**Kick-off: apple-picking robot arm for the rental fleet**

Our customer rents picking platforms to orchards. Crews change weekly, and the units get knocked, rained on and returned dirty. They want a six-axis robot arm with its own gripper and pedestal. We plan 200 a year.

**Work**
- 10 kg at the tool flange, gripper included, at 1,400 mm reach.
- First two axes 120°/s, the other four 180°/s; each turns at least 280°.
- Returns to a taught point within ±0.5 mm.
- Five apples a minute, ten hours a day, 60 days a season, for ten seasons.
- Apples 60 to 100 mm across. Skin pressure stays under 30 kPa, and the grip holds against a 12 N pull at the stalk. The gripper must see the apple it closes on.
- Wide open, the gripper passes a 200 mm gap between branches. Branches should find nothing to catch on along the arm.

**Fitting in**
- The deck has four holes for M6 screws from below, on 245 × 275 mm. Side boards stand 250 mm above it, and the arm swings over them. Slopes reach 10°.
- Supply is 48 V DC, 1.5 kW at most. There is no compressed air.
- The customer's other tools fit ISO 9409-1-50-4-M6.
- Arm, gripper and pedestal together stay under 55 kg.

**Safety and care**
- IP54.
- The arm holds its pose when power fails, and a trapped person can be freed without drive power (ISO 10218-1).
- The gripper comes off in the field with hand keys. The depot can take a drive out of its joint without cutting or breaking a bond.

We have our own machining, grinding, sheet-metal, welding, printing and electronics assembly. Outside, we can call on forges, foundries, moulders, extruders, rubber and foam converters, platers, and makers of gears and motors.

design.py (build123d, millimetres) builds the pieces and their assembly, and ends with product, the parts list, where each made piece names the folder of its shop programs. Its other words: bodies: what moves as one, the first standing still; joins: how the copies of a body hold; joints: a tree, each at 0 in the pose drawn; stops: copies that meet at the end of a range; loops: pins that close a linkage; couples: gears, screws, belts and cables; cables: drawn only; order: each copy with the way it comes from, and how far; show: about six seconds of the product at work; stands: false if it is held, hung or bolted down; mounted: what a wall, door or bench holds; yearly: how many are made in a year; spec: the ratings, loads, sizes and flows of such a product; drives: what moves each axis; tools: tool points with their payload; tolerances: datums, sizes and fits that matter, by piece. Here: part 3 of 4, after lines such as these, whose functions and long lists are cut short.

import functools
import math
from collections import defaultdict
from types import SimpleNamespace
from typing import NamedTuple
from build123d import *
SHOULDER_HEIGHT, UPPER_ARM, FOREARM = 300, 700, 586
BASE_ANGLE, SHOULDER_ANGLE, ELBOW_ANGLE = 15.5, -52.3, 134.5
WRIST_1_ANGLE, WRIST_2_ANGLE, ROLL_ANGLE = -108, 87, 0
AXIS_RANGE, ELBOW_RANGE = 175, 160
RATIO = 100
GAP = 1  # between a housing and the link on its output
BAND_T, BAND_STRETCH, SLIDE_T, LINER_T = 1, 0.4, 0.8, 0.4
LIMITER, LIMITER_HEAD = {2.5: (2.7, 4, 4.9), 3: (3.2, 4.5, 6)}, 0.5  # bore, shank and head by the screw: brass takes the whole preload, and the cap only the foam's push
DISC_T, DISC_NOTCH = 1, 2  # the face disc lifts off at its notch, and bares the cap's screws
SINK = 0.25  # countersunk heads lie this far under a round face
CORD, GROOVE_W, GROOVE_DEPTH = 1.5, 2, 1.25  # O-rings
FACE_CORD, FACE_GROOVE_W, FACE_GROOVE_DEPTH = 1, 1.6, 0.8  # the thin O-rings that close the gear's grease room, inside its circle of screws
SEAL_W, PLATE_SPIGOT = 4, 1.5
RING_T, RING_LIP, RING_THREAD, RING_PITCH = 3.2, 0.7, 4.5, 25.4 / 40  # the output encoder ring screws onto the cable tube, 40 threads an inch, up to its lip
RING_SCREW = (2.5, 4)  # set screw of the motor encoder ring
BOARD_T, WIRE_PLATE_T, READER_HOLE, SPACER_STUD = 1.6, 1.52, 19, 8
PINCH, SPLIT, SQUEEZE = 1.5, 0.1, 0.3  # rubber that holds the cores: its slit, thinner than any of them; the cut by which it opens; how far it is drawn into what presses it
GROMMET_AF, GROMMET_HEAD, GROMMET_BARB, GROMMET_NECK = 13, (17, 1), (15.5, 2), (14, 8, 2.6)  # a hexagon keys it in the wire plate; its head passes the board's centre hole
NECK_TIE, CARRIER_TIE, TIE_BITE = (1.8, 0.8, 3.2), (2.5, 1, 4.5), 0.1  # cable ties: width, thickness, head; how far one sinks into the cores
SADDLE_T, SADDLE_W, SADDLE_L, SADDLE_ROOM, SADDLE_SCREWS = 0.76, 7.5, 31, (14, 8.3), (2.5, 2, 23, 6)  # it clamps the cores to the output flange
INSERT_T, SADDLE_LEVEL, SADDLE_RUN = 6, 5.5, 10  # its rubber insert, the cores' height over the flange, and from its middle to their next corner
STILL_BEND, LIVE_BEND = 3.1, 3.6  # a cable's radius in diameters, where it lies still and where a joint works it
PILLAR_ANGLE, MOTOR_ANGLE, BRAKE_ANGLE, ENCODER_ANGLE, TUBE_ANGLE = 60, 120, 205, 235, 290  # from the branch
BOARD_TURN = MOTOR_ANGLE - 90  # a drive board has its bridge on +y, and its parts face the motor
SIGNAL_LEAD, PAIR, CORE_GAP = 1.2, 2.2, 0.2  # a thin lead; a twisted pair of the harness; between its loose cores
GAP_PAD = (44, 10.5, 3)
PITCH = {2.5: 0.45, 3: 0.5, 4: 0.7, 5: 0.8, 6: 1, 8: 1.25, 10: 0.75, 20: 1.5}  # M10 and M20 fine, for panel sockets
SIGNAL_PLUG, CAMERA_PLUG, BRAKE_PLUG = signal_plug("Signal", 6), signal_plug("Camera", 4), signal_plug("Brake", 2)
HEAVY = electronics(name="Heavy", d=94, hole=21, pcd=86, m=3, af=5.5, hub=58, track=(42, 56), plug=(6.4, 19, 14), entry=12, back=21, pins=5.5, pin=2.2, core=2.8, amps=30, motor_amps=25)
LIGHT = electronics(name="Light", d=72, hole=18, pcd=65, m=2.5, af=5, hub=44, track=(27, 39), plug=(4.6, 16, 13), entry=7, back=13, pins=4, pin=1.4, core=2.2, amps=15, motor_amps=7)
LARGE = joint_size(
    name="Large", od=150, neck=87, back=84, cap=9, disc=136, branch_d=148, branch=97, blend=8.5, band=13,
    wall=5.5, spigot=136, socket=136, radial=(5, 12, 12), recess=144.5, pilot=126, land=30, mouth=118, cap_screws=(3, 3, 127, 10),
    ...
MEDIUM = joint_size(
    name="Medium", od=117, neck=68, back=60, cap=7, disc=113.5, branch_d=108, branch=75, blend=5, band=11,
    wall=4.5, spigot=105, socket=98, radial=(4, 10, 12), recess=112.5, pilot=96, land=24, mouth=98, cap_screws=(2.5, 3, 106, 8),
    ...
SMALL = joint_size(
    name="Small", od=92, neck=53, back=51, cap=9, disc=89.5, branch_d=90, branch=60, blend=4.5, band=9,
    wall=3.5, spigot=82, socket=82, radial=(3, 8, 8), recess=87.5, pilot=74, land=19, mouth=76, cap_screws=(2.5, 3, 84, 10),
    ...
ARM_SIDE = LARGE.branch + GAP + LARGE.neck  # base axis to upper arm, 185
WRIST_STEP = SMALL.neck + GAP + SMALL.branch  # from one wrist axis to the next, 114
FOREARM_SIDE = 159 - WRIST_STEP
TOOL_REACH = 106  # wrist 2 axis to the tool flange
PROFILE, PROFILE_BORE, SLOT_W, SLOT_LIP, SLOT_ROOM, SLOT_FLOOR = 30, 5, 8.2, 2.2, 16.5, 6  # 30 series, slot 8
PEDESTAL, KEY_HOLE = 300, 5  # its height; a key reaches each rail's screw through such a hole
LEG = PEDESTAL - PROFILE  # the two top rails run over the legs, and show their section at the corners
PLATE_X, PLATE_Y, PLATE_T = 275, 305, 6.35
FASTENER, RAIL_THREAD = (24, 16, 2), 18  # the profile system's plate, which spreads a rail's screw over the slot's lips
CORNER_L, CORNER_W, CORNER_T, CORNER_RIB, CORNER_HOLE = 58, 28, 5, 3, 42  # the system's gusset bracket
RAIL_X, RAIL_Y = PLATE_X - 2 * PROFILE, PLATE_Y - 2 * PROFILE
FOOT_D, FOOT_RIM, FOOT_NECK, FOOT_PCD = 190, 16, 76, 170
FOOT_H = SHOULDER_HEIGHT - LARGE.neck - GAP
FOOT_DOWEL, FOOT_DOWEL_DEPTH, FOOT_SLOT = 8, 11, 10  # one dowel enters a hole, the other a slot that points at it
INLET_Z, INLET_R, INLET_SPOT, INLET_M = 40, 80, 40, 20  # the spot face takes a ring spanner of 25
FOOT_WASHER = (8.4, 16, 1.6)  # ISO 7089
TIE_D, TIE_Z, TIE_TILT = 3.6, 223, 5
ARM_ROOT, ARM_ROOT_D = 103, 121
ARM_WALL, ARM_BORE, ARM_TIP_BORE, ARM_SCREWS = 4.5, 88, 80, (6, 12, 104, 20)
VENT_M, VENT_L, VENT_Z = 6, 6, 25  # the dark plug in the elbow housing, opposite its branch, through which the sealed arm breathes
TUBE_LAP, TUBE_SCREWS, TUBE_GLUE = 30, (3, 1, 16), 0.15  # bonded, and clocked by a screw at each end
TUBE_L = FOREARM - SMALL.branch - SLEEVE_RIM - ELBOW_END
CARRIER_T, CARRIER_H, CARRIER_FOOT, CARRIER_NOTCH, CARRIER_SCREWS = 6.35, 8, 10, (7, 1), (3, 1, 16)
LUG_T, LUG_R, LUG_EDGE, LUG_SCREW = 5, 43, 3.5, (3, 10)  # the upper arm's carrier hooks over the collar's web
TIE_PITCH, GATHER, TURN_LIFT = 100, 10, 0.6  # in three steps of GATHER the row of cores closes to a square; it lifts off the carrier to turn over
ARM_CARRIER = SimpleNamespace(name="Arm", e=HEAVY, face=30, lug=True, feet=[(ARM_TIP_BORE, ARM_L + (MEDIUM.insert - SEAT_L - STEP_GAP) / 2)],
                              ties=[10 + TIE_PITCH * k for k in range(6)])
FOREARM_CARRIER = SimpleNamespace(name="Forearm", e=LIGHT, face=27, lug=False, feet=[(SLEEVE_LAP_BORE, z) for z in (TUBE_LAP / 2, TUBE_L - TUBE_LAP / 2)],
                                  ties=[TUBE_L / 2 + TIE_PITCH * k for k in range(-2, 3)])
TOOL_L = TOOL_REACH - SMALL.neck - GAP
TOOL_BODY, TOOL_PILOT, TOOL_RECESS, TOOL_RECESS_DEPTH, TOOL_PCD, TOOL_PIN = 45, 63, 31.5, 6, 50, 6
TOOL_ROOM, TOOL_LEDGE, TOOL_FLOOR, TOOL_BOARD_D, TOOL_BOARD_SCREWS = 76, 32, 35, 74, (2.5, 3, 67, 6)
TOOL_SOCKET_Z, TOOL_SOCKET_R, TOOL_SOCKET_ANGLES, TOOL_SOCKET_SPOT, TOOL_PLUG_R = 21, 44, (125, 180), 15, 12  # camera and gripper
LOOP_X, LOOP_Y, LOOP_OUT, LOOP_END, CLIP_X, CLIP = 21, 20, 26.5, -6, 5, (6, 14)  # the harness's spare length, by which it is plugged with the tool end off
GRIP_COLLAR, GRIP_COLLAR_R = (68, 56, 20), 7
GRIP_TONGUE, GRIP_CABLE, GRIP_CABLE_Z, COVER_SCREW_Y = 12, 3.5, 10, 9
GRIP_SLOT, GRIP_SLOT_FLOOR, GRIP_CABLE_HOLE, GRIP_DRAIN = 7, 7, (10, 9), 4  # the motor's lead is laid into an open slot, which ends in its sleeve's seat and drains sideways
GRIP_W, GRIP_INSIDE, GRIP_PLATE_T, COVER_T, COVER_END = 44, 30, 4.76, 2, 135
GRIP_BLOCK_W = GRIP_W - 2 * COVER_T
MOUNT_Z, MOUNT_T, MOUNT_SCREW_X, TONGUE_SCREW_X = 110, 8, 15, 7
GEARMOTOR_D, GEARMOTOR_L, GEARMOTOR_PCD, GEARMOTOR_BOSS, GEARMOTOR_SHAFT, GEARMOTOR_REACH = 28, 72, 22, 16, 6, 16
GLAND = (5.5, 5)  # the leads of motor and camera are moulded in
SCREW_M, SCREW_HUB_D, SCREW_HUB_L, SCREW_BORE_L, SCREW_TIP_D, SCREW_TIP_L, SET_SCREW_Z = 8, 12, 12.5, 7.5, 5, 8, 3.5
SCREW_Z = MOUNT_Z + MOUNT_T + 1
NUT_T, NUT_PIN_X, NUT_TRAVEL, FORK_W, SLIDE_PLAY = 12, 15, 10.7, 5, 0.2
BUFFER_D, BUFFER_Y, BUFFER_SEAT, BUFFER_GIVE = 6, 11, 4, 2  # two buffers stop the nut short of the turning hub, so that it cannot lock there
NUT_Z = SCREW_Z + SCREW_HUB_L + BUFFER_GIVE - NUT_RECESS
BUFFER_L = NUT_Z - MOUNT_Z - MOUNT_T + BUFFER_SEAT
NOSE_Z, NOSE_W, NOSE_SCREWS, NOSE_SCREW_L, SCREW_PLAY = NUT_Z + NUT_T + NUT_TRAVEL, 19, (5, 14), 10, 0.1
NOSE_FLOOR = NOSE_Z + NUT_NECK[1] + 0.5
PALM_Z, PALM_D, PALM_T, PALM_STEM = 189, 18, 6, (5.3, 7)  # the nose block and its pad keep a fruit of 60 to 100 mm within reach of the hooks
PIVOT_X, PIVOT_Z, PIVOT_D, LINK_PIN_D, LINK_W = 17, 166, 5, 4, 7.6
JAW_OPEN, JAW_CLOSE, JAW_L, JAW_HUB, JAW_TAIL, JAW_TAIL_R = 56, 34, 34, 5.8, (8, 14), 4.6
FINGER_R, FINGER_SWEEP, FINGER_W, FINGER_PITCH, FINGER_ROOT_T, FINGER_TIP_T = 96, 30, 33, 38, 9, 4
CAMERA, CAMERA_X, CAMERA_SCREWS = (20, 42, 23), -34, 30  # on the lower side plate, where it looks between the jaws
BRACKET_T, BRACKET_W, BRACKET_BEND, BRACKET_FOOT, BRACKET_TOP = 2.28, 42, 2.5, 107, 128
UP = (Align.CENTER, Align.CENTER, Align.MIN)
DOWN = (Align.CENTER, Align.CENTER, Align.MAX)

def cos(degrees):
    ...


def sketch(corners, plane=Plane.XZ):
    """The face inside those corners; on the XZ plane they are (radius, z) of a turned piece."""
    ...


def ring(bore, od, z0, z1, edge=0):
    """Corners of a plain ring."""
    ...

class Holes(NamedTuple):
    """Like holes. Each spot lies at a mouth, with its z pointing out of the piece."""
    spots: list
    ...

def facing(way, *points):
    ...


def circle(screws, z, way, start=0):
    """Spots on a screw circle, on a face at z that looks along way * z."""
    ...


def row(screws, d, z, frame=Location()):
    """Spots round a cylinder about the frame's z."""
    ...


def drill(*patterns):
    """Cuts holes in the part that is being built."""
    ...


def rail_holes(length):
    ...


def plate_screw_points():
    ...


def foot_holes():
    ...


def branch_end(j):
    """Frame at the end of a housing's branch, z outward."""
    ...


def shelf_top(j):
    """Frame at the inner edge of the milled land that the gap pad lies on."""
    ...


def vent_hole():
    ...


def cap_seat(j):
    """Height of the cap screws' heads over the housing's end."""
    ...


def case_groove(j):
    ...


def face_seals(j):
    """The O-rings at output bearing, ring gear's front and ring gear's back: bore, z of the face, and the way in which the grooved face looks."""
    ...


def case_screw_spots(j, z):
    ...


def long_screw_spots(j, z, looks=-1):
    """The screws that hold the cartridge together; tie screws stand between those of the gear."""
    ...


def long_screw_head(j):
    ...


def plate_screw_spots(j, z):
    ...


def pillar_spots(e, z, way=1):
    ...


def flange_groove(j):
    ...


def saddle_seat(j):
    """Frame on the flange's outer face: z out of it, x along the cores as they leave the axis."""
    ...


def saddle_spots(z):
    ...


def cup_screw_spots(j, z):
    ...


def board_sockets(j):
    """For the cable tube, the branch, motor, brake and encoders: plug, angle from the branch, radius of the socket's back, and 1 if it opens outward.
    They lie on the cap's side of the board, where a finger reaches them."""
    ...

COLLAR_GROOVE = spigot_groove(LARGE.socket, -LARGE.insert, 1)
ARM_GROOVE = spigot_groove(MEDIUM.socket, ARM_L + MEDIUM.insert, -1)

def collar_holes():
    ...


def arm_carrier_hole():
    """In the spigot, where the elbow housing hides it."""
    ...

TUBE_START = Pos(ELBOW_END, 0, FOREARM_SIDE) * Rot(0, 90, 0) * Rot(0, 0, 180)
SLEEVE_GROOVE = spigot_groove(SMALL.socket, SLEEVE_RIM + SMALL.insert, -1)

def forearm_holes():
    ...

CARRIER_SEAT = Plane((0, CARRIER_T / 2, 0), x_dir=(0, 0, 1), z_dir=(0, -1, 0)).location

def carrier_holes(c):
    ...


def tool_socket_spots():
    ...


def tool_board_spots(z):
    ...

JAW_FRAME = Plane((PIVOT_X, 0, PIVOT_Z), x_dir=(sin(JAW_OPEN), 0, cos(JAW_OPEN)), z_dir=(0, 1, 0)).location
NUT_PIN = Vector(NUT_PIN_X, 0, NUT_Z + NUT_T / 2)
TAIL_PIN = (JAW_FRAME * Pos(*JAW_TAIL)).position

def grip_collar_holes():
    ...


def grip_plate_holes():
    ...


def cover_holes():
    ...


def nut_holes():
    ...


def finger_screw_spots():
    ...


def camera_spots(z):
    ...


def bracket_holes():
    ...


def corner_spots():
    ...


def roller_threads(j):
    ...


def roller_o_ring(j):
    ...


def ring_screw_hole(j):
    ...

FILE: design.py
def make_base_socket():
    with BuildPart() as socket:
        revolve(sketch([(0, -14), (INLET_M / 2, -14, 0.8), (INLET_M / 2, 0), (12, 0), (12, 8), (11.5, 8), (11.5, 22, 0.5), (9.5, 22), (9.5, 10), (0, 10)]), Axis.Z)
        with BuildSketch():
            RegularPolygon(12.5, 6, major_radius=False)
        extrude(amount=6)
        revolve(sketch(ring(INLET_M, INLET_M + 2 * GROOVE_W, 0, GROOVE_DEPTH)), Axis.Z, mode=Mode.SUBTRACT)
        with Locations((0, 0, 10)):
            with PolarLocations(5.5, 4, 45):
                Cylinder(1, 9, align=UP)
            with PolarLocations(2, 4):
                Cylinder(0.5, 8, align=UP)
    return socket.part


def make_tool_socket(poles):
    with BuildPart() as socket:
        revolve(sketch([(0, -12), (5, -12, 0.4), (5, 0), (0, 0)]), Axis.Z)
        with BuildSketch():
            RegularPolygon(6, 6, major_radius=False)
        extrude(amount=3)
        revolve(sketch(ring(5.4, 8, -4, 3)), Axis.Z, mode=Mode.SUBTRACT)
        drill(Holes(circle((0, poles, 3.6), 3, 1), 0.8, 5))
    return socket.part


TOOL_PLUG_BEND, TOOL_PLUG_ARM = 16, 24  # over the socket's seat; toward -x


def make_tool_plug():
    with BuildPart() as plug:
        revolve(sketch([(2.8, -3), (4, -3), (4, 3.2), (5, 3.2), (5, 9), (6, 9), (6, TOOL_PLUG_BEND + 6, -3), (0, TOOL_PLUG_BEND + 6), (0, 3.2), (2.8, 3.2)]), Axis.Z)
        with Locations(Pos(0, 0, TOOL_PLUG_BEND) * Rot(0, -90, 0)):
            Cone(5, 3.5, TOOL_PLUG_ARM, align=UP)
    return plug.part


def gearmotor_threads():
    return [Holes(circle((3, 4, GEARMOTOR_PCD), 0, 1, 45), 3, 5, 5)]


def make_gearmotor():
    """Gearbox, motor, and the encoder's cap behind it with the lead's gland."""
    r = GEARMOTOR_D / 2
    with BuildPart() as motor:
        revolve(sketch([(0, -GEARMOTOR_L), (r - 1, -GEARMOTOR_L, 1), (r - 1, 7 - GEARMOTOR_L), (r - 0.15, 7 - GEARMOTOR_L), (r - 0.15, -27), (r, -27), (r, 0, 0.4), (GEARMOTOR_BOSS / 2, 0), (GEARMOTOR_BOSS / 2, 2, 0.3),
                        (GEARMOTOR_SHAFT / 2 + 0.03, 2), (GEARMOTOR_SHAFT / 2 + 0.03, -8), (0, -8)]), Axis.Z)
        with Locations((0, 0, -GEARMOTOR_L)):
            Cylinder(GLAND[0] / 2, GLAND[1], align=DOWN)
        drill(*gearmotor_threads())
    return motor.part


def make_gearmotor_shaft():
    with BuildPart() as shaft:
        revolve(sketch([(0, -7.9), (GEARMOTOR_SHAFT / 2, -7.9), (GEARMOTOR_SHAFT / 2, GEARMOTOR_REACH, 0.4), (0, GEARMOTOR_REACH)]), Axis.Z)
        with Locations((GEARMOTOR_SHAFT / 2 + 0.5, 0, GEARMOTOR_REACH)):
            Box(2, GEARMOTOR_SHAFT, 12, align=DOWN, mode=Mode.SUBTRACT)
    return shaft.part


def camera_threads():
    return [Holes(facing((0, 0, -1), *[(0, y, 0) for y in (-CAMERA_SCREWS / 2, CAMERA_SCREWS / 2)]), 3, 5, 5)]


def make_camera():
    with BuildPart() as camera:
        with BuildSketch():
            RectangleRounded(*CAMERA[:2], 5)
        extrude(amount=CAMERA[2])
        Cylinder(GLAND[0] / 2, GLAND[1], align=DOWN)
        with BuildSketch(Plane.XY.offset(CAMERA[2])):
            RectangleRounded(CAMERA[0] - 5, CAMERA[1] - 5, 3)
        extrude(amount=-0.6, mode=Mode.SUBTRACT)
        with Locations(*[(0, y, CAMERA[2]) for y in (-9, 9)]):
            Cone(3, 5, 2.5, align=DOWN, mode=Mode.SUBTRACT)
        drill(*camera_threads())
    return camera.part


def make_cable_tie():
    """Drawn tight round the base housing, sagging under the branch."""
    r = LARGE.od / 2
    with BuildPart() as tie:
        with BuildSketch(Plane.XY.offset(-20)):
            Circle(r + 1.3)
            Circle(r, mode=Mode.SUBTRACT)
        extrude(amount=40)
        Box(3 * r, 3 * r, TIE_D, rotation=(0, TIE_TILT, 0), mode=Mode.INTERSECT)
        with Locations((0, r + 2.6, 0)):
            Box(5, 4, 5)
    return tie.part


# ================================================================ where each copy sits, what it moves with, and when it goes in
PIECES, PLACES, BODIES = {}, defaultdict(list), defaultdict(list, {"stand": []})
JOINS, JOINTS, STOPS, LOOPS, COUPLES, DRIVES, CABLES, ORDER = ([] for _ in range(8))


def made(name, material, finish, folder=None, **more):
    PIECES[name] = {"folder": folder or name.lower().replace(" ", "_"), "material": material, "finish": finish, **more}
    return name


def bought(name, sold_as, material=None, finish=None, grams=None, **more):
    PIECES[name] = {"bought": sold_as, **{k: v for k, v in dict(material=material, finish=finish, grams=grams).items() if v}, **more}
    return name


def xyz(v):
    return [round(c, 4) for c in v]


def point(frame, *at):
    return xyz((frame * Pos(*at)).position)


def way(frame, *along):
    return [round(c, 6) for c in (frame * Pos(*along)).position - frame.position]


def threads(patterns):
    return [{"male": False, "d": h.d, "pitch": PITCH[h.d], "from": point(s, 0, 0, 0), "to": point(s, 0, 0, -h.thread)} for h in patterns for s in h.spots]


def fit(piece, body, at):
    """Places a copy and gives its name."""
    PLACES[piece].append(at)
    BODIES[body].append(f"{piece}-{len(PLACES[piece])}")
    return BODIES[body][-1]


def put(steps, copies, frame=None, side=1, travel=0, **more):
    """A step of the assembly: the copies come from that side of the frame's z."""
    steps.append({"put": [copies] if isinstance(copies, str) else copies, **({"from": way(frame, 0, 0, side), "travel": travel} if frame else {}), **more})
    return copies


def group(name, steps):
    ORDER.append({"group": name, "steps": steps})
    return "@" + name


def screw(standard, m, length, finish=None):
    kind = {"ISO4762": "Cap screw", "ISO10642": "Countersunk screw", "ISO7380": "Button screw"}[standard]
    return bought(f"{'White ' + kind.lower() if finish == 'white paint' else kind} M{m}x{length}", f"{standard} M{m}x{length}", finish=finish or ("stainless steel" if standard == "ISO7380" else "zinc steel"))


def screw_in(steps, body, frame, spots, m, length, standard="ISO4762", sunk=0, finish=None):
    """Screws in those spots, in one step for each direction."""
    by_way = defaultdict(list)
    for spot in spots:
        at = frame * spot * Pos(0, 0, -sunk)
        by_way[tuple(round(c, 3) + 0 for c in way(at, 0, 0, 1))].append((fit(screw(standard, m, length, finish), body, at), at))
    for same in by_way.values():
        put(steps, [name for name, _ in same], same[0][1], 1, length + m + 2)


def close_socket(steps, body, end, screws, od, width, band):
    """The radial screws at a link's end, and the band over them."""
    screw_in(steps, body, end, row(screws, od - 2 * BAND_T, -width / 2), screws[0], screws[2], "ISO10642", SINK)
    put(steps, fit(band, body, end), in_place="opened")


def bearing(name, sizes, kind, outer_body, inner_body, at):
    sold_as = f"thin section ball bearing {kind}, {' x '.join(map(str, sizes))}, sealed, radial play C3"
    grams = round(0.0022 * (sizes[1] ** 2 - sizes[0] ** 2) * sizes[2], 1)
    return [fit(bought(f"{name} {part} ring", sold_as, "bearing steel", "bright steel", grams), body, at) for part, body in (("outer", outer_body), ("inner", inner_body))]


def connector(steps, kind, body, at, board, above):
    """Solders a socket to a board, and gives what puts its plug in at a later step, from the z of the frame above."""
    sold_as, grams = f"keyed connector, {kind.contacts}", round(math.prod(kind.size) / 1000, 1)
    socket = fit(bought(f"{kind.name} socket", f"{sold_as}, board socket", "PA6-GF30 V0", "black plastic", grams), body, at)
    plug = fit(bought(f"{kind.name} plug", f"{sold_as}, latching cable plug", "PA6-GF30 V0", "#e8c020 plastic" if kind.size[0] > 4 else "white plastic", grams), body, at)
    JOINS.extend([[socket, board, "solder"], [plug, socket, "press"]])  # the plug latches; its latch is not drawn
    put(steps, socket, at, 1, 12)
    return lambda later: put(later, plug, path=[way(at, 0, 0, kind.size[2] / 2), way(above, 0, 0, 30)])


def o_ring(steps, name, body, frame, groove):
    put(steps, fit(bought(name, f"ORING {2 * groove[0]:g}x{CORD}"), body, frame * Pos(0, 0, (groove[1] + groove[2]) / 2)), in_place="opened")


def tie_on(steps, name, size, body, places, holder):
    piece = bought(name, f"cable tie {size[0]} x 100, heat-stabilised nylon", "PA66", "black plastic", 0.2, flexible=True)
    JOINS.extend([tie, holder, "tie"] for tie in put(steps, [fit(piece, body, at) for at in places], in_place="tied"))


def cable(d, finish, corners):
    """A cable through rounded corners (body, point), or (body, point, radius in diameters)."""
    points = [Vector(p) for _, p, *_ in corners]
    through = [[corners[0][0], xyz(points[0]), xyz((points[1] - points[0]).normalized())]]
    for (body, _, *bend), before, here, after in zip(corners[1:], points, points[1:], points[2:]):
        a, b = (here - before).normalized(), (after - here).normalized()
        turn = a.get_angle(b)
        if turn < 2:
            through.append([body, xyz(here), xyz(b)])
            continue
        r = (bend[0] if bend else STILL_BEND) * d
        leg, middle = r * math.tan(math.radians(turn / 2)), (a + b).normalized()
        for p, heading in ((here - a * leg, a), (here + (b - a).normalized() * r * (1 / cos(turn / 2) - 1), middle), (here + b * leg, b)):
            if (p - Vector(through[-1][1])).length > 0.8 and (p - points[-1]).length > 0.8:
                through.append([body, xyz(p), xyz(heading)])
    CABLES.append({"d": d, "finish": finish, "through": [*through, [corners[-1][0], xyz(points[-1]), xyz((points[-1] - points[-2]).normalized())]]})


BEARING_TYPES = {(50, 65, 7): "6810", (40, 52, 7): "6808", (35, 44, 5): "6707", (30, 37, 4): "6706", (20, 27, 4): "6704", LARGE.steady: "KAA10", MEDIUM.steady: "R1634", SMALL.steady: "R1212"}
VENT_THREAD = {"male": True, "d": VENT_M, "pitch": PITCH[VENT_M], "from": [0, 0, 0], "to": [0, 0, -VENT_L]}


def heading(frame, other, *along):
    """The angle about the frame's z at which a direction of the other frame lies."""
    x, y, _ = way(frame.inverse() * other, *along)
    return math.degrees(math.atan2(y, x))


def build_joint(axis, j, at, case, output, mate, cap):
    """A joint module with its housing on the body case, and its flange on the body output, clocked to the frame mate."""
    n, e, g, rotor = j.name, j.e, j.grams, f"{axis} rotor"
    out = at * Rot(0, 0, heading(at, mate, 1, 0, 0))
    z = lambda station: at * Pos(0, 0, station)
    anodised = "natural anodised aluminium"
    gear = f"strain wave reducer, cup component set {j.gear}, {RATIO} to 1, high torque, hollow wave generator"
    motor = f"frameless torque motor {j.stator} x {j.stack}, 48 V, {j.motor}"
    roller = f"crossed roller bearing {' x '.join(map(str, j.roller))}, sealed, {'flanged outer ring, ' * bool(j.hat)}for strain wave gear {j.gear}"
    brake = f"hollow spring-applied brake {j.brake} N m, 48 V, {j.brake_d} x {j.brake_l}"

    steps = []  # the input shaft with rotor and bearings
    shaft = put(steps, fit(made(f"{n} input shaft", "alloy steel 42CrMo4", "bright steel"), rotor, at))
    magnets = put(steps, fit(bought(f"{n} rotor", motor, "steel ring with neodymium magnets", "nickel", g["rotor"]), rotor, z(j.stack_front)), at, 1, 90)
    rear = put(steps, bearing(f"{n} rear bearing", j.rear, BEARING_TYPES[j.rear], case, rotor, z(j.plate_front)), at, 1, 45)
    steady = put(steps, bearing(f"{n} tube bearing", j.steady, BEARING_TYPES[j.steady], rotor, output, z(j.steady_front)), at, -1, 15)
    inch_seal = f"rotary shaft seal, inch series, {j.tube[0]} x {j.steady[1]} x {j.tube_seal}, without spring, nbr"
    tube_seal = put(steps, fit(bought(f"{n} tube seal", inch_seal, "rubber NBR", "black rubber", round(j.tube[0] * j.tube_seal / 40, 1)), rotor, z(j.tip)), at, -1, 10)
    spindle = group(f"{axis} spindle", steps)

    def face_seal(k):
        """Stuck into its groove with grease."""
        bore, station, looks = face_seals(j)[k]
        name = f"{n} {'gear' if bore == face_seals(j)[1][0] else 'bearing'} O-ring"
        put(steps, fit(bought(name, f"ORING {bore}x{FACE_CORD}"), case, z(station + looks * (FACE_CORD / 2 - FACE_GROOVE_DEPTH))), at, looks, 10)

    steps = []  # the motor, with the wave generator on its shaft
    motor_case = put(steps, fit(made(f"{n} motor case", "aluminium 6061-T6", anodised), case, at))
    front = put(steps, bearing(f"{n} front bearing", j.front, BEARING_TYPES[j.front], case, rotor, z(j.bearing_front)), at, 1, 60)
    stack = fit(bought(f"{n} stator", motor, "laminated silicon steel", "steel", g["stack"]), case, z(j.stack_front))
    put(steps, [stack, fit(bought(f"{n} stator windings", motor, "copper, potted", "copper", g["coils"]), case, z(j.stack_front))], at, 1, 50)
    put(steps, spindle, at, 1, 90)
    put(steps, fit(bought(f"{n} shim", f"bearing shim ring for a {j.rear[1]} bore, from a set of 0.5 to 1 in steps of 0.05", "steel", "bright steel", 1), case, z(j.plate_front + j.rear[2])), at, 1, 40)
    put(steps, fit(made(f"{n} rear plate", "aluminium 6061-T6", anodised), case, at), at, 1, 45)
    screw_in(steps, case, at, plate_screw_spots(j, j.plate_back), j.plate_screws[0], j.plate_screws[3])
    # The seal follows the shaft, over a fitting sleeve: through its empty seat an anvil backs the front bearing's inner ring while the shaft is pressed in.
    seal = put(steps, fit(bought(f"{n} shaft seal", f"rotary shaft seal {j.front[0]} x {j.seal} x {SEAL_W}, type G, nbr", "rubber NBR", "black rubber", 4), case, z(j.seal_front)), at, -1, 30)
    cam = put(steps, fit(bought(f"{n} wave generator", gear, "bearing steel", "bright steel", g["cam"]), rotor, at), at, -1, 25)
    clip = put(steps, fit(bought(f"{n} circlip", f"shaft circlip DIN 471 {j.nose} x {j.clip[1]}", "spring steel", "blackened steel", 3, flexible=True), rotor, z(j.ring_front - j.clip[1])), in_place="opened")
    face_seal(2)
    driving = group(f"{axis} motor", steps)

    steps = []  # the gear case with its two face seals
    put(steps, fit(made(f"{n} gear case", "aluminium 6061-T6", anodised), case, at))
    face_seal(0)
    face_seal(1)
    cased = group(f"{axis} gear case", steps)

    # Gear, motor and brake as one cartridge. The ring gear slides over the cup while that is still round, with its teeth in sight;
    # the wave generator enters last, turned slowly by its shaft, before the brake is on.
    steps = []
    inner = fit(bought(f"{n} output bearing inner ring", roller, "bearing steel", "bright steel", g["inner"], threads=threads(roller_threads(j))), output, out)
    put(steps, [inner, fit(bought(f"{n} output bearing outer ring", roller, "bearing steel", "grey steel", g["outer"]), case, at)])
    cup = put(steps, fit(bought(f"{n} flexspline", gear, "alloy steel", "bright steel", g["cup"]), output, out), at, 1, 10)
    put(steps, fit(made(f"{n} clamp disc", "steel C45", "blackened steel"), output, out * Pos(0, 0, j.cup_base + j.boss[2])), at, 1, 45)
    screw_in(steps, output, out, cup_screw_spots(j, j.cup_base + j.boss[2] + j.clamp_t), j.cup_screws[0], j.cup_screws[3])
    put(steps, cased, at, 1, 45)
    put(steps, fit(bought(f"{n} ring gear", gear, "ductile iron", "grey steel", g["ring"]), case, at), at, 1, 20)
    if j.tie_screws:
        screw_in(steps, case, at, circle(j.gear_screws, j.ring_back, 1), j.gear_screws[0], j.gear_screws[3])
    put(steps, driving, at, 1, 30)
    screw_in(steps, case, at, long_screw_spots(j, long_screw_head(j)), j.long_screws[0], j.long_screws[3])
    o_ring(steps, f"{n} case O-ring", case, at, case_groove(j))
    put(steps, [fit(bought(f"{n} brake", brake, "steel", "zinc steel", g["brake"]), case, z(j.plate_back)),
                fit(bought(f"{n} brake disc", brake, "steel with friction lining", "dark grey steel", g["disc"]), rotor, z(j.plate_back))], at, 1, 30)
    screw_in(steps, case, at, circle(j.brake_screws, j.brake_back, 1, PILLAR_ANGLE), j.brake_screws[0], j.brake_screws[3])
    hole = ring_screw_hole(j)
    track = f"magnetic encoder ring {e.track[1]}, absolute 17 bit, hub with set screw"
    put(steps, fit(bought(f"{n} motor encoder ring", track, "steel with magnetic track", "dark grey steel", round(e.track[1] ** 2 / 75), threads=threads([hole])), rotor, at), at, 1, 10)
    spot = at * hole.spots[0] * Pos(0, 0, RING_SCREW[1] - hole.depth)
    put(steps, fit(bought("Set screw M2.5x4", "ISO4026 M{}x{}".format(*RING_SCREW)), rotor, spot), spot, 1, hole.depth + 1)

    def pillars(name, length, stud, station):
        stud_and_hole = [{"male": True, "d": e.m, "pitch": PITCH[e.m], "from": [0, 0, 0], "to": [0, 0, -stud]},
                         {"male": False, "d": e.m, "pitch": PITCH[e.m], "from": [0, 0, length], "to": [0, 0, length - min(6, length - 1)]}]
        piece = bought(name, f"brass hexagon pillar M{e.m}, {length} high, with a stud of {stud}", "brass", "brass", round(e.af ** 2 * length / 150, 1), threads=stud_and_hole)
        put(steps, [fit(piece, case, at * s) for s in pillar_spots(e, station)], at, 1, 30)

    pillars(f"{n} pillar", j.pillar, j.stud, j.plate_back)
    cartridge = group(f"{axis} cartridge", steps)

    steps = []  # the output flange with its cable tube
    flange = put(steps, fit(made(f"{n} output flange", "aluminium 7075-T6", "#1c1d20 anodised aluminium"), output, out))
    ring_thread = lambda male, length: [{"male": male, "d": j.tube[0], "pitch": RING_PITCH, "from": [0, 0, round(j.tube_back - length, 2)], "to": [0, 0, round(j.tube_back, 2)]}]
    tube = put(steps, fit(made(f"{n} cable tube", "stainless steel 304", "stainless steel", threads=ring_thread(True, RING_THREAD)), output, at), at, 1, 25)
    sleeving = f"polyurethane liner sleeve, {j.tube[0] - 2 * j.tube[1]:g} outside, wall {LINER_T}"
    liner = put(steps, fit(bought(f"{n} liner", sleeving, "TPU", "white plastic", round(j.tube[0] * (j.tracks - j.web_front) / 800, 1)), output, at), at, -1, j.tracks - j.web_front + 2)
    o_ring(steps, f"{n} spigot O-ring", output, at, flange_groove(j))
    flanged = group(f"{axis} flange", steps)

    steps = []  # the board with its sockets
    board = put(steps, fit(made(f"{j.drive} drive board", "FR4", "green"), case, z(j.board + BOARD_T) * Rot(0, 0, BOARD_TURN) * Rot(0, 180, 0)))
    plugs = [connector(steps, kind, case, at * Rot(0, 0, angle) * Pos(back, 0, lead_level(j, kind)) * Rot(0, 90 * opens, 0), board, at) for kind, angle, back, opens in board_sockets(j)]
    driver = group(f"{axis} driver", steps)

    steps = []  # all into the housing
    housing = put(steps, fit(made(f"{n} housing", "aluminium A356", "white paint"), case, at))
    if j is MEDIUM:
        spot = at * vent_hole().spots[0] * Pos(0, 0, -SINK)
        vent = bought("Vent plug", f"flush breather plug M{VENT_M} x {VENT_L} with a PTFE membrane, IP65, set with thread lock", "stainless steel", "blackened steel", 0.9, threads=[VENT_THREAD])
        put(steps, fit(vent, case, spot), spot, 1, VENT_L + 1)
    put(steps, cartridge, at, -1, j.reader + 5)
    screw_in(steps, case, at, case_screw_spots(j, j.case_front), j.case_m, j.case_screws[3])
    put(steps, fit(bought(f"{n} flange O-ring", f"ORING {roller_o_ring(j)}x{CORD}"), output, z(GROOVE_DEPTH - CORD / 2 - j.stand)), at, -1, 5)
    put(steps, flanged, at, -1, j.tracks + 15)  # a thin cone over the tube's thread leads it through the tube seal
    screw_in(steps, output, out, circle(j.flange_screws, j.web_front + j.flange_screws[0] + 0.2, -1), j.flange_screws[0], j.flange_screws[3])
    put(steps, fit(made(f"{n} sliding ring", "PTFE", "white plastic"), output, z(-SLIDE_T)), at, -1, 25)
    track = f"magnetic encoder ring {e.track[0]}, absolute 19 bit, threaded for a {j.tube[0]} tube"
    put(steps, fit(bought(f"{n} output encoder ring", track, "steel with magnetic track", "dark grey steel", round((e.track[0] ** 2 - j.tube[0] ** 2) / 60),
                          threads=ring_thread(False, RING_T - RING_LIP)), output, at), at, 1, 45)
    put(steps, fit(bought(f"{e.name} encoder reader", f"dual absolute magnetic encoder reader {e.hub}, 5 V", "FR4", "green", round(e.hub / 5)), case, z(j.reader)), at, 1, 45)
    plate = put(steps, fit(made(f"{e.name} wire plate", "aluminium 5052-H32", "aluminium"), case, z(j.wire_plate)), at, 1, 45)
    pillars(f"{n} board spacer", j.spacer, SPACER_STUD, j.wire_plate + WIRE_PLATE_T)
    if e is HEAVY:
        pad = bought("Gap pad", "soft silicone thermal gap pad, {} x {} x {}, 3 W/mK, self-adhesive".format(*GAP_PAD), "silicone", "#7fa6c8 rubber", 3.9)
        JOINS.append([put(steps, fit(pad, case, at * shelf_top(j)), at, 1, 15), housing, "glue"])
    put(steps, driver, at, 1, 30)
    screw_in(steps, case, at, pillar_spots(e, j.board + BOARD_T), e.m, min(6, j.spacer))
    for plug_in in plugs[2:]:
        plug_in(steps)

    # The run through the cable tube is held at both ends: tied in its grommet, which goes in through the board, and clamped under the flange's saddle.
    in_plate, on_flange = z(j.wire_plate) * Rot(0, 0, TUBE_ANGLE), out * saddle_seat(j)
    split = f"split EPDM strain relief grommet with a neck for a cable tie, hexagon panel hole {GROMMET_AF}, slit {j.run.row:g} x {PINCH}"
    grommet = put(steps, fit(bought(f"{j.run.name} grommet", split, "rubber EPDM", "black rubber", 1), case, in_plate), at, 1, j.spacer + 12)
    tie_on(steps, "Grommet tie", NECK_TIE, case, [in_plate * Pos(0, 0, WIRE_PLATE_T + GROMMET_HEAD[1] + NECK_TIE[2] / 2)], grommet)
    put(steps, fit(made("Saddle insert", "rubber EPDM", "black rubber"), output, on_flange * Plane.YZ.offset(-INSERT_T / 2).location), on_flange, 1, 10)
    put(steps, fit(made("Harness saddle", "stainless steel 304", "stainless steel"), output, on_flange), on_flange, 1, 15)
    screw_in(steps, output, on_flange, saddle_spots(SADDLE_T), SADDLE_SCREWS[0], SADDLE_SCREWS[3])

    on_cap = []  # the cap with its compression limiters
    lid = put(on_cap, fit(cap, case, z(j.length)))
    limiter = "headed compression limiter M{}, knurled heat-set insert, {} x {} x {:g}".format(j.cap_screws[0], *LIMITER[j.cap_screws[0]][:2], cap_seat(j))
    limiters = put(on_cap, [fit(bought(f"{n} cap limiter", limiter, "brass", "brass", round(0.07 * cap_seat(j), 2)), case, at * s) for s in circle(j.cap_screws, j.length, 1, PILLAR_ANGLE)], at, 1, 12)
    JOINS.extend([insert, lid, "press"] for insert in limiters)
    capped = group(f"{axis} cap", on_cap)

    def close(steps):
        """Once the links are joined and the harness is threaded."""
        for plug_in in plugs[:2]:
            plug_in(steps)
        put(steps, fit(made(f"{n} gasket", "foam", "#f2f2ee rubber"), case, z(j.length)), at, 1, 15)
        put(steps, capped, at, 1, 15)
        screw_in(steps, case, at, circle(j.cap_screws, j.length + cap_seat(j), 1, PILLAR_ANGLE), j.cap_screws[0], j.cap_screws[3])
        disc = put(steps, fit(made(f"{n} cap disc", "ASA", "white plastic"), case, z(j.length + j.cap - DISC_T)), at, 1, 5)
        JOINS.append([disc, lid, "glue"])  # by a peelable tape that sticks again

    JOINS.extend([[magnets, shaft, "glue"], [stack, motor_case, "glue"], [rear[1], shaft, "press"], [front[1], shaft, "press"], [steady[0], shaft, "press"], [seal, motor_case, "press"],
                  [tube_seal, shaft, "press"], [tube, flange, "glue"], [liner, tube, "glue"], [clip, shaft, "snap"], [grommet, plate, "snap"]])
    JOINTS.append({"name": rotor, "type": "hinge", "on": case, "moves": rotor, "at": point(at, 0, 0, j.stack_front), "axis": way(at, 0, 0, 1)})
    DRIVES.append({"joint": axis, "by": [stack, magnets], "rated": j.rated, "peak": j.peak, "speed": j.speed, "brake": True})

    def lead(socket, d, colour, *corners, y=0):
        """From those (radius, z) up through the board's notch, and inward to its plug."""
        kind, angle, back, _ = board_sockets(j)[socket]
        corners += (e.lead_r, lead_level(j, kind)), (back + kind.size[2], lead_level(j, kind))
        cable(d, f"{colour} plastic", [(case, point(at * Rot(0, 0, angle), r, y, station)) for r, station in corners])

    bend, low = j.coil_back + 1.4 * j.lead, j.plate_back + 7
    for (y, _), colour in zip(e.motor.pins, ("red", "yellow", "blue")):
        lead(2, j.lead, colour, (j.coil_r, j.coil_back), (j.coil_r, bend), (e.lead_r, bend + max(abs(e.lead_r - j.coil_r), 3 * j.lead)), y=y)
    lead(3, SIGNAL_LEAD, "black", (j.brake_d / 2, low), (e.lead_r, low))
    lead(4, SIGNAL_LEAD, "grey", (e.hub / 2 - 0.3, j.reader), (e.hub / 2 - 0.3, j.reader - 5.2), (e.lead_r, j.reader - 5.2))
    return SimpleNamespace(name=axis, group=group(axis, steps), close=close, j=j, at=at, case=case, output=output, end=at * branch_end(j), saddle=on_flange, gear=[cam, cup], housing=housing)


def lead_level(j, kind):
    return j.board + BOARD_T + kind.size[0] / 2


def main_axis(m, on, frame, low, high):
    """The hinge of a joint module about the frame's z, and its gear's ratio."""
    moves = m.case if on == m.output else m.output
    sense = round(Vector(way(frame, 0, 0, 1)).dot(Vector(way(m.at, 0, 0, 1)))) * (1 if moves == m.output else -1)
    JOINTS.insert(len(COUPLES), {"name": m.name, "type": "hinge", "on": on, "moves": moves, "at": point(m.at, 0, 0, 0), "axis": way(frame, 0, 0, 1), "range": [round(low, 1), round(high, 1)]})
    COUPLES.append({"follows": f"{m.name} rotor", "drive": m.name, "ratio": -RATIO * sense, "between": m.gear, "unit": True})


# ---------------------------------------------------------------- frames of the links
BASE = Pos(0, 0, PEDESTAL + PLATE_T)
TURRET = BASE * Rot(0, 0, BASE_ANGLE)
UPPER = TURRET * Pos(0, 0, SHOULDER_HEIGHT) * Rot(90, 0, 0) * Rot(0, 0, 90 - SHOULDER_ANGLE)  # x along the link, z along its axes
FORE = UPPER * Pos(UPPER_ARM, 0, 0) * Rot(0, 0, -ELBOW_ANGLE)
WRIST_1 = FORE * Pos(FOREARM, 0, FOREARM_SIDE + WRIST_STEP) * Rot(0, 0, -WRIST_1_ANGLE) * Rot(0, 90, 0)  # z along the wrist 2 axis
WRIST_2 = WRIST_1 * Pos(0, 0, WRIST_STEP) * Rot(0, 0, WRIST_2_ANGLE + 180) * Rot(0, 90, 0)  # z along the tool
TOOL = WRIST_2 * Pos(0, 0, TOOL_REACH) * Rot(0, 0, ROLL_ANGLE - 90)
TOOL_END = TOOL * Pos(0, 0, -TOOL_L)
TOOL_ACROSS = TOOL_END * Rot(0, 0, -90)  # the harness leaves the last joint along its -x
FOOT = BASE * Rot(0, 0, 45)
TURNED = Rot(180, 0, 0)

BASE_JOINT = TURRET * Pos(0, 0, FOOT_H + GAP) * Rot(0, 0, -90)
WRIST_2_JOINT = WRIST_1 * Pos(0, 0, SMALL.neck) * TURNED
ROLL_JOINT = WRIST_2 * Pos(0, 0, SMALL.neck) * TURNED

# ---------------------------------------------------------------- the six joints
RED_CAP = made("Large cap", "PC", "#d02530 plastic")
WHITE_CAP = made("Small cap", "PC", "white plastic")
STATUS_CAP = made("Status cap", "PC", "#35b8a5 plastic", "small_cap")  # translucent, so that the board's lamps light its rim
J1 = build_joint("base", LARGE, BASE_JOINT, "turret", "stand", FOOT, RED_CAP)
J2 = build_joint("shoulder", LARGE, UPPER * Pos(0, 0, ARM_SIDE - LARGE.neck), "upper arm", "turret", J1.end, RED_CAP)
J3 = build_joint("elbow", MEDIUM, UPPER * Pos(UPPER_ARM, 0, ARM_SIDE - MEDIUM.neck) * Rot(0, 0, 180), "upper arm", "forearm", FORE, made("Medium cap", "PC", "white plastic"))
J4 = build_joint("wrist 1", SMALL, FORE * Pos(FOREARM, 0, FOREARM_SIDE + SMALL.neck) * Rot(0, 0, 180) * TURNED, "forearm", "wrist link 1", WRIST_2_JOINT * branch_end(SMALL), WHITE_CAP)
J5 = build_joint("wrist 2", SMALL, WRIST_2_JOINT, "wrist link 1", "wrist link 2", ROLL_JOINT * branch_end(SMALL), WHITE_CAP)
J6 = build_joint("roll", SMALL, ROLL_JOINT, "wrist link 2", "tool", TOOL_ACROSS, STATUS_CAP)

# The ranges are the controller's; within them it also keeps the links off each other and off the pedestal.
main_axis(J1, "stand", BASE, -AXIS_RANGE - BASE_ANGLE, AXIS_RANGE - BASE_ANGLE)
main_axis(J2, "turret", UPPER, SHOULDER_ANGLE - AXIS_RANGE, SHOULDER_ANGLE + AXIS_RANGE)
main_axis(J3, "upper arm", UPPER, ELBOW_ANGLE - ELBOW_RANGE, ELBOW_ANGLE + ELBOW_RANGE)
main_axis(J4, "forearm", UPPER, WRIST_1_ANGLE - AXIS_RANGE, WRIST_1_ANGLE + AXIS_RANGE)
main_axis(J5, "wrist link 1", WRIST_1, -AXIS_RANGE - WRIST_2_ANGLE, AXIS_RANGE - WRIST_2_ANGLE)
main_axis(J6, "wrist link 2", TOOL, -AXIS_RANGE - ROLL_ANGLE, AXIS_RANGE - ROLL_ANGLE)

# ---------------------------------------------------------------- pedestal and foot
def build_pedestal():
    a, b = (PLATE_X - PROFILE) / 2, (PLATE_Y - PROFILE) / 2
    silver, nut = "natural anodised aluminium", "hammer nut for profile 30, slot 8, M6, steel"
    bought("Hammer nut", nut, "steel", "zinc steel", 4, threads=threads([Holes(facing((0, 0, 1), (0, 0, 1.6)), 6, 5.8, 5.8)]))
    bought("Fastener plate", "standard fastener plate for profile 30, slot 8, M6, {} x {} x {}".format(*FASTENER), "hardened steel", "zinc steel", 5.5)
    bought("Corner bracket", f"die-cast gusset bracket for profile 30, {CORNER_L} x {CORNER_L} x {CORNER_W}", "aluminium A380", "aluminium", 60)
    under_lips = lambda corner, spot: corner * spot * Pos(0, 0, -CORNER_T - SLOT_LIP)
    levels, corners = [], []
    for z, inward in ((PROFILE / 2, 1), (PEDESTAL - PROFILE / 2, -1)):
        rails, upper = [], inward < 0
        for name, span, turn, side in (("Short rail", RAIL_X, 0, b), ("Short rail", RAIL_X, 180, b), ("Long rail", RAIL_Y, 90, a), ("Long rail", RAIL_Y, 270, a)):
            over = upper and name == "Long rail"
            steps, frame, length = [], Rot(0, 0, turn) * Pos(0, -side, z), PLATE_Y if over else span
            at = frame * Pos(-length / 2, 0, 0) * Rot(0, 90, 0)
            put(steps, fit(made("Top rail" if over else name, "aluminium 6063-T6", silver), "stand", at))
            corners += [frame * Plane((-end * span / 2, 0, inward * PROFILE / 2), x_dir=(end, 0, 0), z_dir=(0, 0, inward)).location for end in (1, -1)]
            nuts = [under_lips(corner, corner_spots()[0]) for corner in corners[-2:]]
            if upper:
                spots = [(frame.inverse() * Pos(x, y, z)).position for x, y in plate_screw_points()]
                nuts += [frame * Pos(p.X, 0, PROFILE / 2 - SLOT_LIP) for p in spots if abs(p.Y) < 1 and abs(p.X) < span / 2]
            put(steps, [fit("Hammer nut", "stand", spot) for spot in nuts], at, 1, length)
            if not over:
                for end in rail_holes(length)[0].spots:
                    put(steps, fit("Fastener plate", "stand", at * end * Pos(0, 0, SLOT_LIP) * Rot(0, 0, 90 * upper)), at * end, 1, 5)
                screw_in(steps, "stand", at, rail_holes(length)[0].spots, 6, 20, "ISO7380", -SLOT_LIP - FASTENER[2])
            rails.append(group(f"rail {len(levels) * 4 + len(rails) + 1}", steps))
        levels.append(rails)

    steps = []  # the top frame: the short rails slide into the slots of the top rails
    front, rear, *sides = levels[1]
    put(steps, sides[0])
    put(steps, sides[1], BASE, 1, PROFILE + 5)
    for rail, side in ((front, 1), (rear, -1)):
        put(steps, rail, Rot(90, 0, 0), side, PROFILE + 5)
    top_frame = group("top frame", steps)

    steps = []  # the plate with the foot on it
    plate = put(steps, fit(made("Base plate", "mild steel S235", "#3c4046 paint"), "stand", Pos(0, 0, PEDESTAL)))
    dowels = put(steps, [fit(bought(f"Dowel {FOOT_DOWEL}x16", f"ISO2338 {FOOT_DOWEL}x16"), "stand", Pos(0, 0, PEDESTAL) * s) for s in circle((8, 2, FOOT_PCD), 0, 1, 135)], BASE, 1, 10)
    JOINS.extend([pin, plate, "press"] for pin in dowels)
    drain = bought("Drain plug", f"flush drain plug M{VENT_M} x {VENT_L} with a sintered filter of 100 microns, IP55, set with thread lock", "stainless steel", "stainless steel", 0.9, threads=[VENT_THREAD])
    put(steps, fit(drain, "stand", Pos(0, 0, PEDESTAL) * TURNED), BASE, -1, VENT_L + 1)
    put(steps, fit(made("Foot", "aluminium A356", "white paint"), "stand", FOOT), BASE, 1, 15)  # bedded on sealant
    inlet = FOOT * facing((1, 0, 0), (INLET_R, 0, INLET_Z))[0]
    thread = [{"male": True, "d": INLET_M, "pitch": PITCH[INLET_M], "from": [0, 0, 0], "to": [0, 0, -14]}]
    put(steps, fit(bought("Base socket O-ring", f"ORING {INLET_M}x{CORD}"), "stand", inlet * Pos(0, 0, GROOVE_DEPTH - CORD / 2)), inlet, 1, 20)
    put(steps, fit(bought("Base socket", "M23 hybrid panel socket, 4 power contacts 30 A and 4 data contacts, M20 x 1.5 stem", "brass", "nickel", 70, threads=thread), "stand", inlet), inlet, 1, 20)
    seats = foot_holes()[0].spots
    put(steps, [fit(bought("Washer M8", "ISO7089 M8"), "stand", FOOT * s) for s in seats], BASE, 1, FOOT_NECK)
    screw_in(steps, "stand", FOOT, seats, 8, 35, sunk=-FOOT_WASHER[2])
    put(steps, [fit(bought("Lock nut M8", "ISO7040 M8"), "stand", Pos(0, 0, PEDESTAL) * s) for s in circle((8, 4, FOOT_PCD), 0, -1)], BASE, -1, 15)
    top = group("plate and foot", steps)

    def build(steps):
        put(steps, [fit(made("Leg", "aluminium 6063-T6", silver), "stand", Pos(x, y, 0)) for x in (-a, a) for y in (-b, b)])
        for rail in levels[0]:
            put(steps, rail, BASE, 1, LEG)
        put(steps, [fit("Hammer nut", "stand", under_lips(corner, corner_spots()[1])) for corner in corners], BASE, 1, LEG)
        put(steps, top_frame, BASE, 1, PROFILE + 5)
        for corner in corners:
            put(steps, fit("Corner bracket", "stand", corner), corner * Rot(90, 0, 0), 1, PROFILE)
            for spot in corner_spots():
                put(steps, fit(screw("ISO4762", 6, 12), "stand", corner * spot), path=[way(corner * spot, 0, 0, 35), way(corner, 0, PROFILE, 0)])
        put(steps, top, BASE, 1, 20)
        for length, corner in ((50, True), (14, False)):
            screw_in(steps, "stand", BASE, facing((0, 0, 1), *[(x, y, 0) for x, y in plate_screw_points() if (abs(x) > a - 1 and abs(y) > b - 1) == corner]), 6, length, "ISO7380")

    return build


# ---------------------------------------------------------------- upper arm, forearm, tool end
ARM_START, FOREARM_START = J2.end * Pos(0, 0, ARM_ROOT - LARGE.branch), FORE * TUBE_START


def fit_carrier(steps, c, body, frame, side):
    """With its run tied on, it comes in from that side along the link, clear of the wall, and is set down on its feet."""
    bench = []
    carrier = put(bench, fit(made(f"{c.name} harness carrier", "aluminium 6061-T6", "aluminium"), body, frame * CARRIER_SEAT))
    tie_on(bench, f"{c.name} harness tie", CARRIER_TIE, body, [frame * Pos(-c.face, 0, z) for z in c.ties], carrier)
    put(steps, group(f"{body} harness", bench), path=[way(frame, CARRIER_H, 0, 0), way(frame, 0, 0, side * (c.ties[-1] + TIE_PITCH))])


def build_upper_arm():
    steps, root = [], ARM_START
    put(steps, fit(made("Upper arm", "aluminium A356", "white paint"), "upper arm", root))
    put(steps, fit(made("Arm collar", "aluminium 6061-T6", "#8c96a4 anodised aluminium"), "upper arm", J2.end), root, -1, 10)
    screw_in(steps, "upper arm", J2.end, collar_holes()[0].spots, ARM_SCREWS[0], ARM_SCREWS[3])  # the faces are wetted with sealant
    fit_carrier(steps, ARM_CARRIER, "upper arm", root, -1)
    screw_in(steps, "upper arm", root, arm_carrier_hole().spots, CARRIER_SCREWS[0], CARRIER_SCREWS[2], "ISO10642", SINK)  # its head is bedded in sealant
    screw_in(steps, "upper arm", root * CARRIER_SEAT, carrier_holes(ARM_CARRIER)[-1].spots, *LUG_SCREW)
    o_ring(steps, "Large spigot O-ring", "upper arm", J2.end, COLLAR_GROOVE)
    o_ring(steps, "Arm O-ring", "upper arm", root, ARM_GROOVE)
    return group("upper arm", steps)


def build_forearm():
    steps, start = [], FOREARM_START
    elbow = put(steps, fit(made("Elbow", "aluminium A356", "white paint"), "forearm", FORE))
    tube = put(steps, fit(made("Forearm tube", "aluminium 6061-T6", "white paint"), "forearm", start), start, 1, TUBE_LAP + 5)
    sleeve = put(steps, fit(made("Forearm sleeve", "aluminium 6061-T6", "white paint"), "forearm", start * Pos(0, 0, TUBE_L)), start, 1, TUBE_LAP + 5)
    fit_carrier(steps, FOREARM_CARRIER, "forearm", start, 1)
    screw_in(steps, "forearm", start, forearm_holes()[0].spots, TUBE_SCREWS[0], TUBE_SCREWS[2], "ISO10642", SINK / 2, "white paint")  # their heads are bedded in sealant
    o_ring(steps, "Small spigot O-ring", "forearm", start * Pos(0, 0, TUBE_L), SLEEVE_GROOVE)
    JOINS.extend([[tube, elbow, "glue"], [sleeve, tube, "glue"]])
    return group("forearm", steps)


TOOL_BOARD = TOOL_END * Pos(0, 0, TOOL_LEDGE) * TURNED
TOOL_PORTS = ((CAMERA_PLUG, "Camera panel socket", "Camera lead plug", 4), (SIGNAL_PLUG, "Tool socket", "Tool plug", 8))  # on the board, outside, and the poles there
INLET_LEVEL = TOOL_LEDGE - BOARD_T - LIGHT.plug[0] / 2


def build_tool_end():
    steps = []
    board = put(steps, fit(made("Tool board", "FR4", "green"), "tool", TOOL_BOARD))
    plugs = []
    for angle, (kind, *_) in zip(TOOL_SOCKET_ANGLES, TOOL_PORTS):
        plugs.append(connector(steps, kind, "tool", TOOL_BOARD * Rot(0, 0, -angle) * Pos(TOOL_PLUG_R, 0, BOARD_T + kind.size[0] / 2) * Rot(0, 90, 0), board, TOOL_BOARD))
        level = TOOL_LEDGE - BOARD_T - kind.size[0] / 2
        corners = ((TOOL_PLUG_R + kind.size[2], level), (TOOL_PLUG_R + kind.size[2] + 3.5, level), (TOOL_SOCKET_R - 15.5, TOOL_SOCKET_Z), (TOOL_SOCKET_R - 12, TOOL_SOCKET_Z))
        cable(SIGNAL_LEAD, "grey plastic", [("tool", point(TOOL_END * Rot(0, 0, angle), r, 0, z)) for r, z in corners])
    plugs.append(connector(steps, LIGHT.harness, "tool", TOOL_END * Pos(LOOP_END - LIGHT.plug[2], -LOOP_Y, INLET_LEVEL) * Rot(0, 90, 0), board, TOOL_BOARD))
    driver = group("tool driver", steps)

    steps = []
    put(steps, fit(made("Tool end", "aluminium 6061-T6", "white paint"), "tool", TOOL_END))
    put(steps, driver, TOOL_END, -1, TOOL_LEDGE + 5)
    screw_in(steps, "tool", TOOL_END, tool_board_spots(TOOL_LEDGE - BOARD_T), TOOL_BOARD_SCREWS[0], TOOL_BOARD_SCREWS[3])
    thread = [{"male": True, "d": 10, "pitch": PITCH[10], "from": [0, 0, 0], "to": [0, 0, -12]}]
    sockets = [put(steps, fit(bought(name, f"M8 panel socket, {poles} poles, IEC 61076-2-104, M10 x 0.75 stem", "brass", "nickel", 7, threads=thread), "tool", TOOL_END * s), TOOL_END * s, 1, 15)
               for s, (_, name, _, poles) in zip(tool_socket_spots(), TOOL_PORTS)]
    for plug_in in plugs:
        plug_in(steps)
    clip = bought("Harness clip", f"self-adhesive hinged clamp for flat cable {LIGHT.row:g} x {LIGHT.core}", "PA66", "white plastic", 0.4)
    JOINS.append([put(steps, fit(clip, "tool", TOOL_BOARD * Pos(CLIP_X, LOOP_Y, BOARD_T)), TOOL_BOARD, 1, 20), board, "glue"])
    return group("tool end", steps), sockets


# ---------------------------------------------------------------- gripper
SIDES = (TOOL, TOOL * Rot(0, 0, 180))
EYE = TOOL * Rot(0, 0, -90)
SCREW_TURNS = NUT_TRAVEL / PITCH[SCREW_M]


def build_gripper():
    motor_name = f"brushed DC motor with planetary gearbox and Hall encoder, {GEARMOTOR_D} x {GEARMOTOR_L}, 12 V 8 W, 220 rpm, 0.2 N m, sealed IP65, with a moulded lead"
    light, across = "natural anodised aluminium", TOOL * Rot(-90, 0, 0)
    jaws = []
    for k, side in enumerate(SIDES, 1):
        steps, at, body = [], side * JAW_FRAME, f"jaw {k}"
        jaw = put(steps, fit(made("Jaw", "ASA", "white plastic"), body, at))
        for z in (-FINGER_PITCH / 2, FINGER_PITCH / 2):
            seat = at * Pos(JAW_L, 0, z)
            finger = put(steps, fit(made("Finger", "ASA", "#26282c plastic"), body, seat), seat * Rot(0, 90, 0), 1, 10)
            pad = put(steps, fit(made("Finger pad", "foam", "black rubber"), body, seat), seat * Rot(90, 0, 0), 1, 10)
            JOINS.append([pad, finger, "glue"])
        spots = [at * s for s in finger_screw_spots()]
        put(steps, [fit(bought("Tapping screw 2.9x16", "TAPPING 2.9x16", finish="stainless steel"), body, s) for s in spots], spots[0], 1, 20)
        jaws.append(SimpleNamespace(name=body, piece=jaw, group=group(body, steps), side=side, at=at))

    steps = []  # motor, screw, nut, links and jaws
    mount = put(steps, fit(made("Motor mount", "aluminium 6061-T6", light), "tool", TOOL))
    at = TOOL * Pos(0, 0, MOUNT_Z)
    motor = put(steps, [fit(bought("Gear motor", motor_name, "steel", "zinc steel", 168, threads=threads(gearmotor_threads())), "tool", at),
                        fit(bought("Gear motor shaft", motor_name, "steel", "bright steel", 6), "lead screw", at)], TOOL, -1, 25)
    screw_in(steps, "tool", TOOL, circle((3, 4, GEARMOTOR_PCD), MOUNT_Z + MOUNT_T - 3.5, 1, 45), 3, 8)
    put(steps, fit(bought("Thrust washer", f"PTFE-lined thrust washer 6.2 x {SCREW_HUB_D} x 1", "bronze", "bronze", 0.6), "tool", TOOL * Pos(0, 0, MOUNT_Z + MOUNT_T)), TOOL, 1, 15)
    at = TOOL * Pos(0, 0, SCREW_Z)
    thread = [{"male": True, "d": SCREW_M, "pitch": PITCH[SCREW_M], "from": [0, 0, SCREW_HUB_L + 2.5], "to": [0, 0, round(NOSE_FLOOR - SCREW_Z - SCREW_PLAY, 2)]}]
    lead_screw = put(steps, fit(made("Lead screw", "stainless steel 303", "stainless steel", threads=thread), "lead screw", at), TOOL, 1, 12)
    at = at * Pos(GEARMOTOR_SHAFT / 2 - 0.5 + 3, 0, SET_SCREW_Z) * Rot(0, 90, 0)
    put(steps, fit(bought("Set screw M3x3", "ISO4026 M3x3"), "lead screw", at), at, 1, 6)
    buffer = bought("Buffer", f"polyurethane buffer pin {BUFFER_D} x {BUFFER_L:g}, 90 Shore A", "TPU", "#c8a040 rubber", 0.8)
    buffers = put(steps, [fit(buffer, "tool", TOOL * Pos(0, y, NUT_Z - BUFFER_L)) for y in (-BUFFER_Y, BUFFER_Y)], TOOL, 1, 10)
    JOINS.extend([pin, mount, "press"] for pin in buffers)
    nut = put(steps, fit(made("Drive nut", "phosphor bronze", "bronze", threads=threads(nut_holes()[:1])), "nut", TOOL), TOOL, 1, 60)
    JOINTS.append({"name": "gripper", "type": "hinge", "on": "tool", "moves": "lead screw", "at": point(TOOL, 0, 0, SCREW_Z), "axis": way(TOOL, 0, 0, -1), "range": [0, round(360 * SCREW_TURNS, 1)]})
    JOINTS.append({"name": "nut", "type": "slide", "on": "tool", "moves": "nut", "at": point(TOOL, 0, 0, NUT_PIN.Z), "axis": way(TOOL, 0, 0, 1), "range": [0, NUT_TRAVEL]})
    COUPLES.append({"follows": "nut", "drive": "gripper", "ratio": PITCH[SCREW_M] / 360, "between": [nut, lead_screw]})
    DRIVES.append({"joint": "gripper", "by": motor, "rated": 0.2, "peak": 0.28, "speed": 1320, "brake": False})  # peak at the board's 1 A; the screw locks itself
    plain_pin = bought(f"Dowel {LINK_PIN_D}x28", f"ISO2338 {LINK_PIN_D}x28", finish="stainless steel")  # captive between the plates
    grooved_pin = bought("Grooved pin", f"grooved pin ISO 8745 {LINK_PIN_D} x 28, half-length taper grooves", "stainless steel", "stainless steel", 2.7)
    for k, jaw in enumerate(jaws, 1):
        side, body = jaw.side, f"link {k}"
        at = side * Plane(NUT_PIN - Vector(0, GRIP_PLATE_T / 2, 0), x_dir=TAIL_PIN - NUT_PIN, z_dir=(0, 1, 0)).location
        put(steps, fit(made("Link", "stainless steel 304", "stainless steel"), body, at), at * Rot(0, 90, 0), 1, 20)
        for centre, owner, holder, kind in ((NUT_PIN, "nut", nut, plain_pin), (TAIL_PIN, jaw.name, jaw.piece, grooved_pin)):
            if holder != nut:
                put(steps, jaw.group, at * Rot(0, 90, 0), 1, 20)
            pin = put(steps, fit(kind, owner, side * Pos(centre) * Rot(-90, 0, 0) * Pos(0, 0, -14)), across, 1, 32)
            JOINS.append([pin, holder, "press"])
        JOINTS.append({"name": body, "type": "hinge", "on": "nut", "moves": body, "at": point(side, *NUT_PIN), "axis": way(side, 0, 1, 0)})
        JOINTS.append({"name": jaw.name, "type": "hinge", "on": "tool", "moves": jaw.name, "at": point(jaw.at, 0, 0, 0), "axis": way(side, 0, -1, 0)})
        LOOPS.append({"between": [body, jaw.name], "at": point(side, *TAIL_PIN), "axis": way(side, 0, 1, 0)})
    nose = put(steps, fit(made("Nose block", "acetal (POM)", "white plastic"), "tool", TOOL), TOOL, 1, 40)
    palm = bought("Palm pad", f"soft push-in rubber bumper {PALM_D} x {PALM_T}, 30 Shore A", "silicone", "white rubber", 1.8)
    JOINS.append([put(steps, fit(palm, "tool", TOOL * Pos(0, 0, PALM_Z)), TOOL, 1, 10), nose, "press"])
    STOPS.extend([{"joint": "nut", "at": 0, "between": [nut, buffers[0]]}, {"joint": "nut", "at": NUT_TRAVEL, "between": [nut, nose]}])
    works = group("gripper works", steps)

    steps = []
    put(steps, fit(made("Camera bracket", "aluminium 5052-H32", "#1c1d20 anodised aluminium"), "tool", EYE))
    camera = "stereo depth camera with its own processor and a serial port, {} x {} x {}, 5 V 1.5 W, sealed IP65, with a moulded lead".format(*CAMERA)
    put(steps, fit(bought("Camera", camera, "aluminium", "dark grey paint", 35, threads=threads(camera_threads())), "tool", EYE * Pos(CAMERA_X, 0, BRACKET_TOP)), TOOL, 1, 10)
    screw_in(steps, "tool", EYE, camera_spots(BRACKET_TOP - BRACKET_T), 3, 6, "ISO7380")
    eye = group("camera", steps)

    steps = []  # the gripper's body is finished and tried on the bench
    faces = [side * Pos(0, -GRIP_INSIDE / 2, 0) * Rot(90, 0, 0) for side in SIDES]
    on_tongue, on_mount = grip_plate_holes()[0].spots[:2], grip_plate_holes()[0].spots[2:]
    put(steps, works)
    plates = [put(steps, fit(made("Gripper plate", "aluminium 6061-T6", light), "tool", at), at, 1, 10) for at in faces]
    for at in faces:
        screw_in(steps, "tool", at, grip_plate_holes()[1].spots, 3, NOSE_SCREW_L, "ISO10642")
    screw_in(steps, "tool", faces[0], on_mount, 4, 10, "ISO10642")
    pins = put(steps, [fit(bought(f"Dowel {PIVOT_D}x40", f"ISO2338 {PIVOT_D}x40", finish="stainless steel"), "tool", jaw.at * Pos(0, 0, -20)) for jaw in jaws], across, 1, 45)
    JOINS.extend([pin, plate, "press"] for pin in pins for plate in plates)
    put(steps, eye, faces[1], 1, 10)
    screw_in(steps, "tool", EYE, bracket_holes()[0].spots, 4, 12, "ISO7380")
    hand = group("gripper body", steps)

    def build(steps, sockets):
        """The collar stays on the flange. Both M8 plugs and the sleeve pulled, covers off and four screws out, the body slides off its tongue
        with its two leads, and bares the flange's screws."""
        collar = fit(made("Gripper collar", "aluminium 6061-T6", "#1c1d20 anodised aluminium"), "tool", TOOL)
        pin = put(steps, fit(bought(f"Dowel {TOOL_PIN}x12", f"ISO2338 {TOOL_PIN}x12"), "tool", TOOL * Pos(TOOL_PCD / 2, 0, -6)), TOOL, 1, 10)
        JOINS.append([pin, collar, "press"])
        put(steps, collar, TOOL, 1, 10)
        screw_in(steps, "tool", TOOL, circle((6, 4, TOOL_PCD), GRIP_COLLAR[2] - 8, 1, 45), 6, 20)
        put(steps, hand, TOOL, 1, GRIP_TONGUE + 5)  # the motor's lead drops into the collar's slot
        for at in faces:
            screw_in(steps, "tool", at, on_tongue, 4, 10, "ISO10642")
        at = TOOL * grip_collar_holes()[1].spots[0]
        sleeve = bought("Cable sleeve", f"slit push-in rubber cable sleeve, hole {GRIP_CABLE_HOLE[0]}, cable {GRIP_CABLE}", "rubber EPDM", "black rubber", 1)
        JOINS.append([put(steps, fit(sleeve, "tool", at), at, 1, 10), collar, "press"])
        for side in SIDES:
            at = side * Plane((GRIP_BLOCK_W / 2, 0, 0), x_dir=(0, 1, 0), z_dir=(1, 0, 0)).location
            put(steps, fit(made("Gripper cover", "ASA", "#50545a plastic"), "tool", at), at, 1, 10)
            screw_in(steps, "tool", at, cover_holes()[0].spots, 3, 6, "ISO7380")
        for spot, socket, (*_, name, poles) in zip(tool_socket_spots(), sockets, TOOL_PORTS):
            plug = put(steps, fit(bought(name, f"M8 angled cable plug, {poles} poles, IP67", "TPU", "black plastic", 9), "tool", TOOL_END * spot), TOOL_END * spot, 1, 10)
            JOINS.append([plug, socket, "press"])  # locked by its threaded ring, which is not drawn

    return build


# ---------------------------------------------------------------- the arm goes together from the floor outward
def band(name, finish="#f2f2ee rubber", folder=None):
    return made(name, "rubber EPDM", finish, folder)
